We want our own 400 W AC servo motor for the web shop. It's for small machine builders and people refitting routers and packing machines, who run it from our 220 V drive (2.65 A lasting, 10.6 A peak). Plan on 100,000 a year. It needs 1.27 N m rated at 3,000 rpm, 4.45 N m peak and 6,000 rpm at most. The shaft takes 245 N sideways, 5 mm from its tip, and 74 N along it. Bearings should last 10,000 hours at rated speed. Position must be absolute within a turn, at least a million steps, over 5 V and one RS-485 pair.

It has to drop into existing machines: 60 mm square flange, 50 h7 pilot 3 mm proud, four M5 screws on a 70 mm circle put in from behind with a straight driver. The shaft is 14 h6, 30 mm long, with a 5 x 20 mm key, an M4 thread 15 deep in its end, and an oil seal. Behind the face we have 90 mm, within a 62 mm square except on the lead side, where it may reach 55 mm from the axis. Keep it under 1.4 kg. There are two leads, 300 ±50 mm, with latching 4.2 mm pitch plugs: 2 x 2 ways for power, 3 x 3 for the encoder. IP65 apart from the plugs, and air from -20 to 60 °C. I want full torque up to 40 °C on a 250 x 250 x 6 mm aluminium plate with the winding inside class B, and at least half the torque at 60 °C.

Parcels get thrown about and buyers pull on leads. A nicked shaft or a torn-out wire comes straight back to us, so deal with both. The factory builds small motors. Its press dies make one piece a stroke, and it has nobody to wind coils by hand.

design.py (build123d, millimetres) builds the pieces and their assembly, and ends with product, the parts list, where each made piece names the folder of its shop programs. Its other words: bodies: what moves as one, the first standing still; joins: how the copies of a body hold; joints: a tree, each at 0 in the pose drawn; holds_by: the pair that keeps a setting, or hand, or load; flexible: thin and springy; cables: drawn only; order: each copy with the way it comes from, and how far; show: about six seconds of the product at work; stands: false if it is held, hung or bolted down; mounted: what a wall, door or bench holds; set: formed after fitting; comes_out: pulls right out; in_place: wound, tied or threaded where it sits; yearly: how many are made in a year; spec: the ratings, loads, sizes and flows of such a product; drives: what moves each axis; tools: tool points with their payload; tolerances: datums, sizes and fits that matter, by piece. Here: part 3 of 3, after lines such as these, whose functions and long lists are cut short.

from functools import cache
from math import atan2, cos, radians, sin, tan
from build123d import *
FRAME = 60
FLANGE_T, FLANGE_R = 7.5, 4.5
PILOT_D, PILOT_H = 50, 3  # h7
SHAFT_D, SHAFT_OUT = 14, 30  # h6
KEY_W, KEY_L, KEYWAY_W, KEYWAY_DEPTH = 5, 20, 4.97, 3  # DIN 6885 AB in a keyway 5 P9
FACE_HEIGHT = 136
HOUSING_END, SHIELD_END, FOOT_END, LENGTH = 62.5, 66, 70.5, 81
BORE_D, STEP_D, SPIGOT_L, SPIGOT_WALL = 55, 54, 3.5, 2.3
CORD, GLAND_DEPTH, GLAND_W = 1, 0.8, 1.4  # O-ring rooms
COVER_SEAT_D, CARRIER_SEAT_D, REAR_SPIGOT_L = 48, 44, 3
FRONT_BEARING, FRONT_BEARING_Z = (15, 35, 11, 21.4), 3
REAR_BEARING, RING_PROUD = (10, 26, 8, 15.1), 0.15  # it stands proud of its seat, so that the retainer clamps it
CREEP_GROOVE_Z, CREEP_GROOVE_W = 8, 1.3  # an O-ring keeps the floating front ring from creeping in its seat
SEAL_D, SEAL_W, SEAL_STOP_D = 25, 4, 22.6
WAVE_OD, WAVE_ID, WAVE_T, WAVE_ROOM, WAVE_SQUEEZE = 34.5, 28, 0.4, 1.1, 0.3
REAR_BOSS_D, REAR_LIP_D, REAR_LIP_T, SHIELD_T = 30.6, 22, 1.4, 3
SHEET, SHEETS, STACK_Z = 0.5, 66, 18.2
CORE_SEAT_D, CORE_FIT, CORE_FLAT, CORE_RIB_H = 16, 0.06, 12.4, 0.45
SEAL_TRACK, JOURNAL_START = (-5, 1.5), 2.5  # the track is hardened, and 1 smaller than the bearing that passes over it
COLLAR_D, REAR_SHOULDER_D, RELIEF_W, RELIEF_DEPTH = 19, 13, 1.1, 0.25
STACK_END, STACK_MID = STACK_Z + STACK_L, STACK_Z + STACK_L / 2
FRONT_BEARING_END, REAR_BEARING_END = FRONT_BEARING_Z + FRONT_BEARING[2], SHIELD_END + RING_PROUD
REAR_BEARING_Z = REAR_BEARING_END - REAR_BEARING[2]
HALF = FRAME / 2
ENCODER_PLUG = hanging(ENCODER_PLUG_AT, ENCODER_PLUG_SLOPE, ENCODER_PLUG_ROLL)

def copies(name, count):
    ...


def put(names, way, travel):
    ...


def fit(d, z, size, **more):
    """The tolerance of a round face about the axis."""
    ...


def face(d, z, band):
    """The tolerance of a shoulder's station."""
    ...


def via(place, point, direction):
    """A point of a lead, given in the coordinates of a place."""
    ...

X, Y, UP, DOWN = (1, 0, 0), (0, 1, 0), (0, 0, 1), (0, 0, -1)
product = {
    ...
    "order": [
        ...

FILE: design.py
        # The leads come with their plugs on, so these steps are done beforehand
        put("Heat-shrink sleeve-1", DOWN, 20),
        put("Power plug-1", DOWN, 20),
        put("Encoder plug-1", (0, -1, 0), 20),
        *[put(half, via(ENCODER_PLUG, X, way)[2], 15) for half, way in zip(copies("Plug shell", 2), (UP, DOWN))],
        *[put(screw, via(ENCODER_PLUG, X, way)[2], 15) for screw, way in zip(copies("Shell screw", 2), (UP, DOWN))],
        put("Shipping sleeve-1", DOWN, 30),
    ],
    "show": [{"move": {"shaft": 90}, "seconds": 0.8}, {"move": {"sleeve": 45}, "seconds": 1}, {"move": {"shaft": -90}, "seconds": 1}, {"move": {"shaft": 1440}, "seconds": 2.4, "steady": True},
             {"move": {"shaft": 1080}, "seconds": 1}],
    # Journals, spigots and bearing seats are drawn at the middle of k5, g6 and H6, so js and JS count from the drawn size.
    # The placed faces hold the wave washer's room to 0.9 to 1.4 (50 to 75 N), and the rear bearing proud of its seat.
    "tolerances": {
        "Shaft": {"general": "ISO 2768-fH", "datums": [[FRONT_BEARING[0] / 2, 0, FRONT_BEARING_Z + 5], [COLLAR_D / 2 - 1, 0, FRONT_BEARING_END]],
                  "features": [fit(SHAFT_D, SEAL_TRACK[0], "h6", position=0.02, ra=0.4),
                               fit(FRONT_BEARING[0], FRONT_BEARING_Z + 5, "js5", ra=0.4),
                               fit(CORE_SEAT_D + CORE_FIT, STACK_MID, "js6", position=0.01),
                               fit(REAR_BEARING[0], REAR_BEARING_Z + 4, "js5", position=0.01, ra=0.4),
                               face(REAR_SHOULDER_D - 1, REAR_BEARING_Z, 0.05),
                               {"at": [0, KEYWAY_DEPTH / 2 - SHAFT_D / 2, KEY_L - SHAFT_OUT], "size": [-0.012, 0.018]}]},  # the keyway's width, 5 P9
        "Front flange": {"general": "ISO 2768-mK", "datums": [[HALF - 1, 0, FLANGE_T], [BORE_D / 2, 0, FLANGE_T + SPIGOT_L / 2]],
                         "features": [fit(BORE_D, FLANGE_T + SPIGOT_L / 2, "js6", ra=1.6),
                                      fit(FRONT_BEARING[1], FRONT_BEARING_Z + 2, "JS6", position=0.02, ra=0.8),
                                      fit(FRONT_BEARING[1] + 2 * GLAND_DEPTH, CREEP_GROOVE_Z, "JS9"),
                                      fit(PILOT_D, -PILOT_H / 2, "h7", position=0.03, ra=1.6),
                                      fit(SEAL_D, SEAL_W / 2 - PILOT_H, "H8", position=0.05, ra=1.6),
                                      face(WAVE_ID, FRONT_BEARING_Z - WAVE_ROOM, 0.05)]},
        "Rear shield": {"general": "ISO 2768-mK", "datums": [[HALF - 1, 0, HOUSING_END], [BORE_D / 2, 0, HOUSING_END - SPIGOT_L / 2]],
                        "features": [fit(BORE_D, HOUSING_END - SPIGOT_L / 2, "js6", ra=1.6),
                                     fit(REAR_BEARING[1], REAR_BEARING_Z + 4, "JS6", position=0.02, ra=0.8),
                                     fit(COVER_SEAT_D, SHIELD_END + REAR_SPIGOT_L / 2, "js7", ra=1.6),
                                     fit(CARRIER_SEAT_D, SHIELD_END + REAR_SPIGOT_L / 2, "H8", position=0.03),
                                     face(REAR_LIP_D + 2, REAR_BEARING_Z, 0.02),
                                     face(CARRIER_SEAT_D - 2, SHIELD_END, 0.02)]},
        "Stator housing": {"general": "ISO 2768-mK", "datums": [[HALF - 1, 0, FLANGE_T], [BORE_D / 2, 0, STACK_MID]],
                           "features": [fit(BORE_D, STACK_MID, "H6", ra=1.6),
                                        fit(BORE_D, FLANGE_T + SPIGOT_L - 0.5, "H6", position=0.02, ra=1.6),
                                        *[fit(BORE_D + 2 * GLAND_DEPTH, z, "JS8", ra=1.6) for z in (FLANGE_T + GLAND_W / 2, HOUSING_END - GLAND_W / 2)],
                                        face(FRAME - 2, HOUSING_END, 0.05),
                                        face((BORE_D + STEP_D) / 2, STACK_Z, 0.05)]},
        "Encoder cover": {"general": "ISO 2768-mK", "datums": [[HALF - 2, 0, SHIELD_END], [COVER_SEAT_D / 2, 0, SHIELD_END + REAR_SPIGOT_L - 0.5]],
                          "features": [fit(COVER_SEAT_D, SHIELD_END + REAR_SPIGOT_L - 0.5, "H7", ra=1.6),
                                       fit(COVER_SEAT_D + 2 * GLAND_DEPTH, SHIELD_END + GLAND_W / 2, "JS8", ra=1.6)]},
    },
    "stands": False,
    "mounted": ["Front flange-1"],
    # Rated torque holds in air to 40 C, on a 250 x 250 x 6 aluminium plate (1.4 W/K with the body): 54 W of copper, 10 of iron and 10 of friction
    # bring the frame to 93 C and the winding to about 120 C, within class B. Above 40 C the lasting torque is derated, to 65 % at 60 C, which keeps
    # these temperatures; the drive's overload model, set to that current, guards the winding.
    "spec": {"grams": 1200, "volts": 220, "watts": 400, "ip": 65, "rpm": 6000, "celsius": [-20, 60],
             "mates": [["Front flange-1", "PCD 70"]],
             "loads": [{"on": "Shaft-1", "newtons": 245, "way": [1, 0, 0], "at": [0, 0, FACE_HEIGHT - SHAFT_OUT + 5]},
                       {"on": "Shaft-1", "newtons": 74, "way": [0, 0, -1], "at": [0, 0, FACE_HEIGHT - SHAFT_OUT]},
                       {"joint": "shaft", "newton_metres": 4.45}]},
}
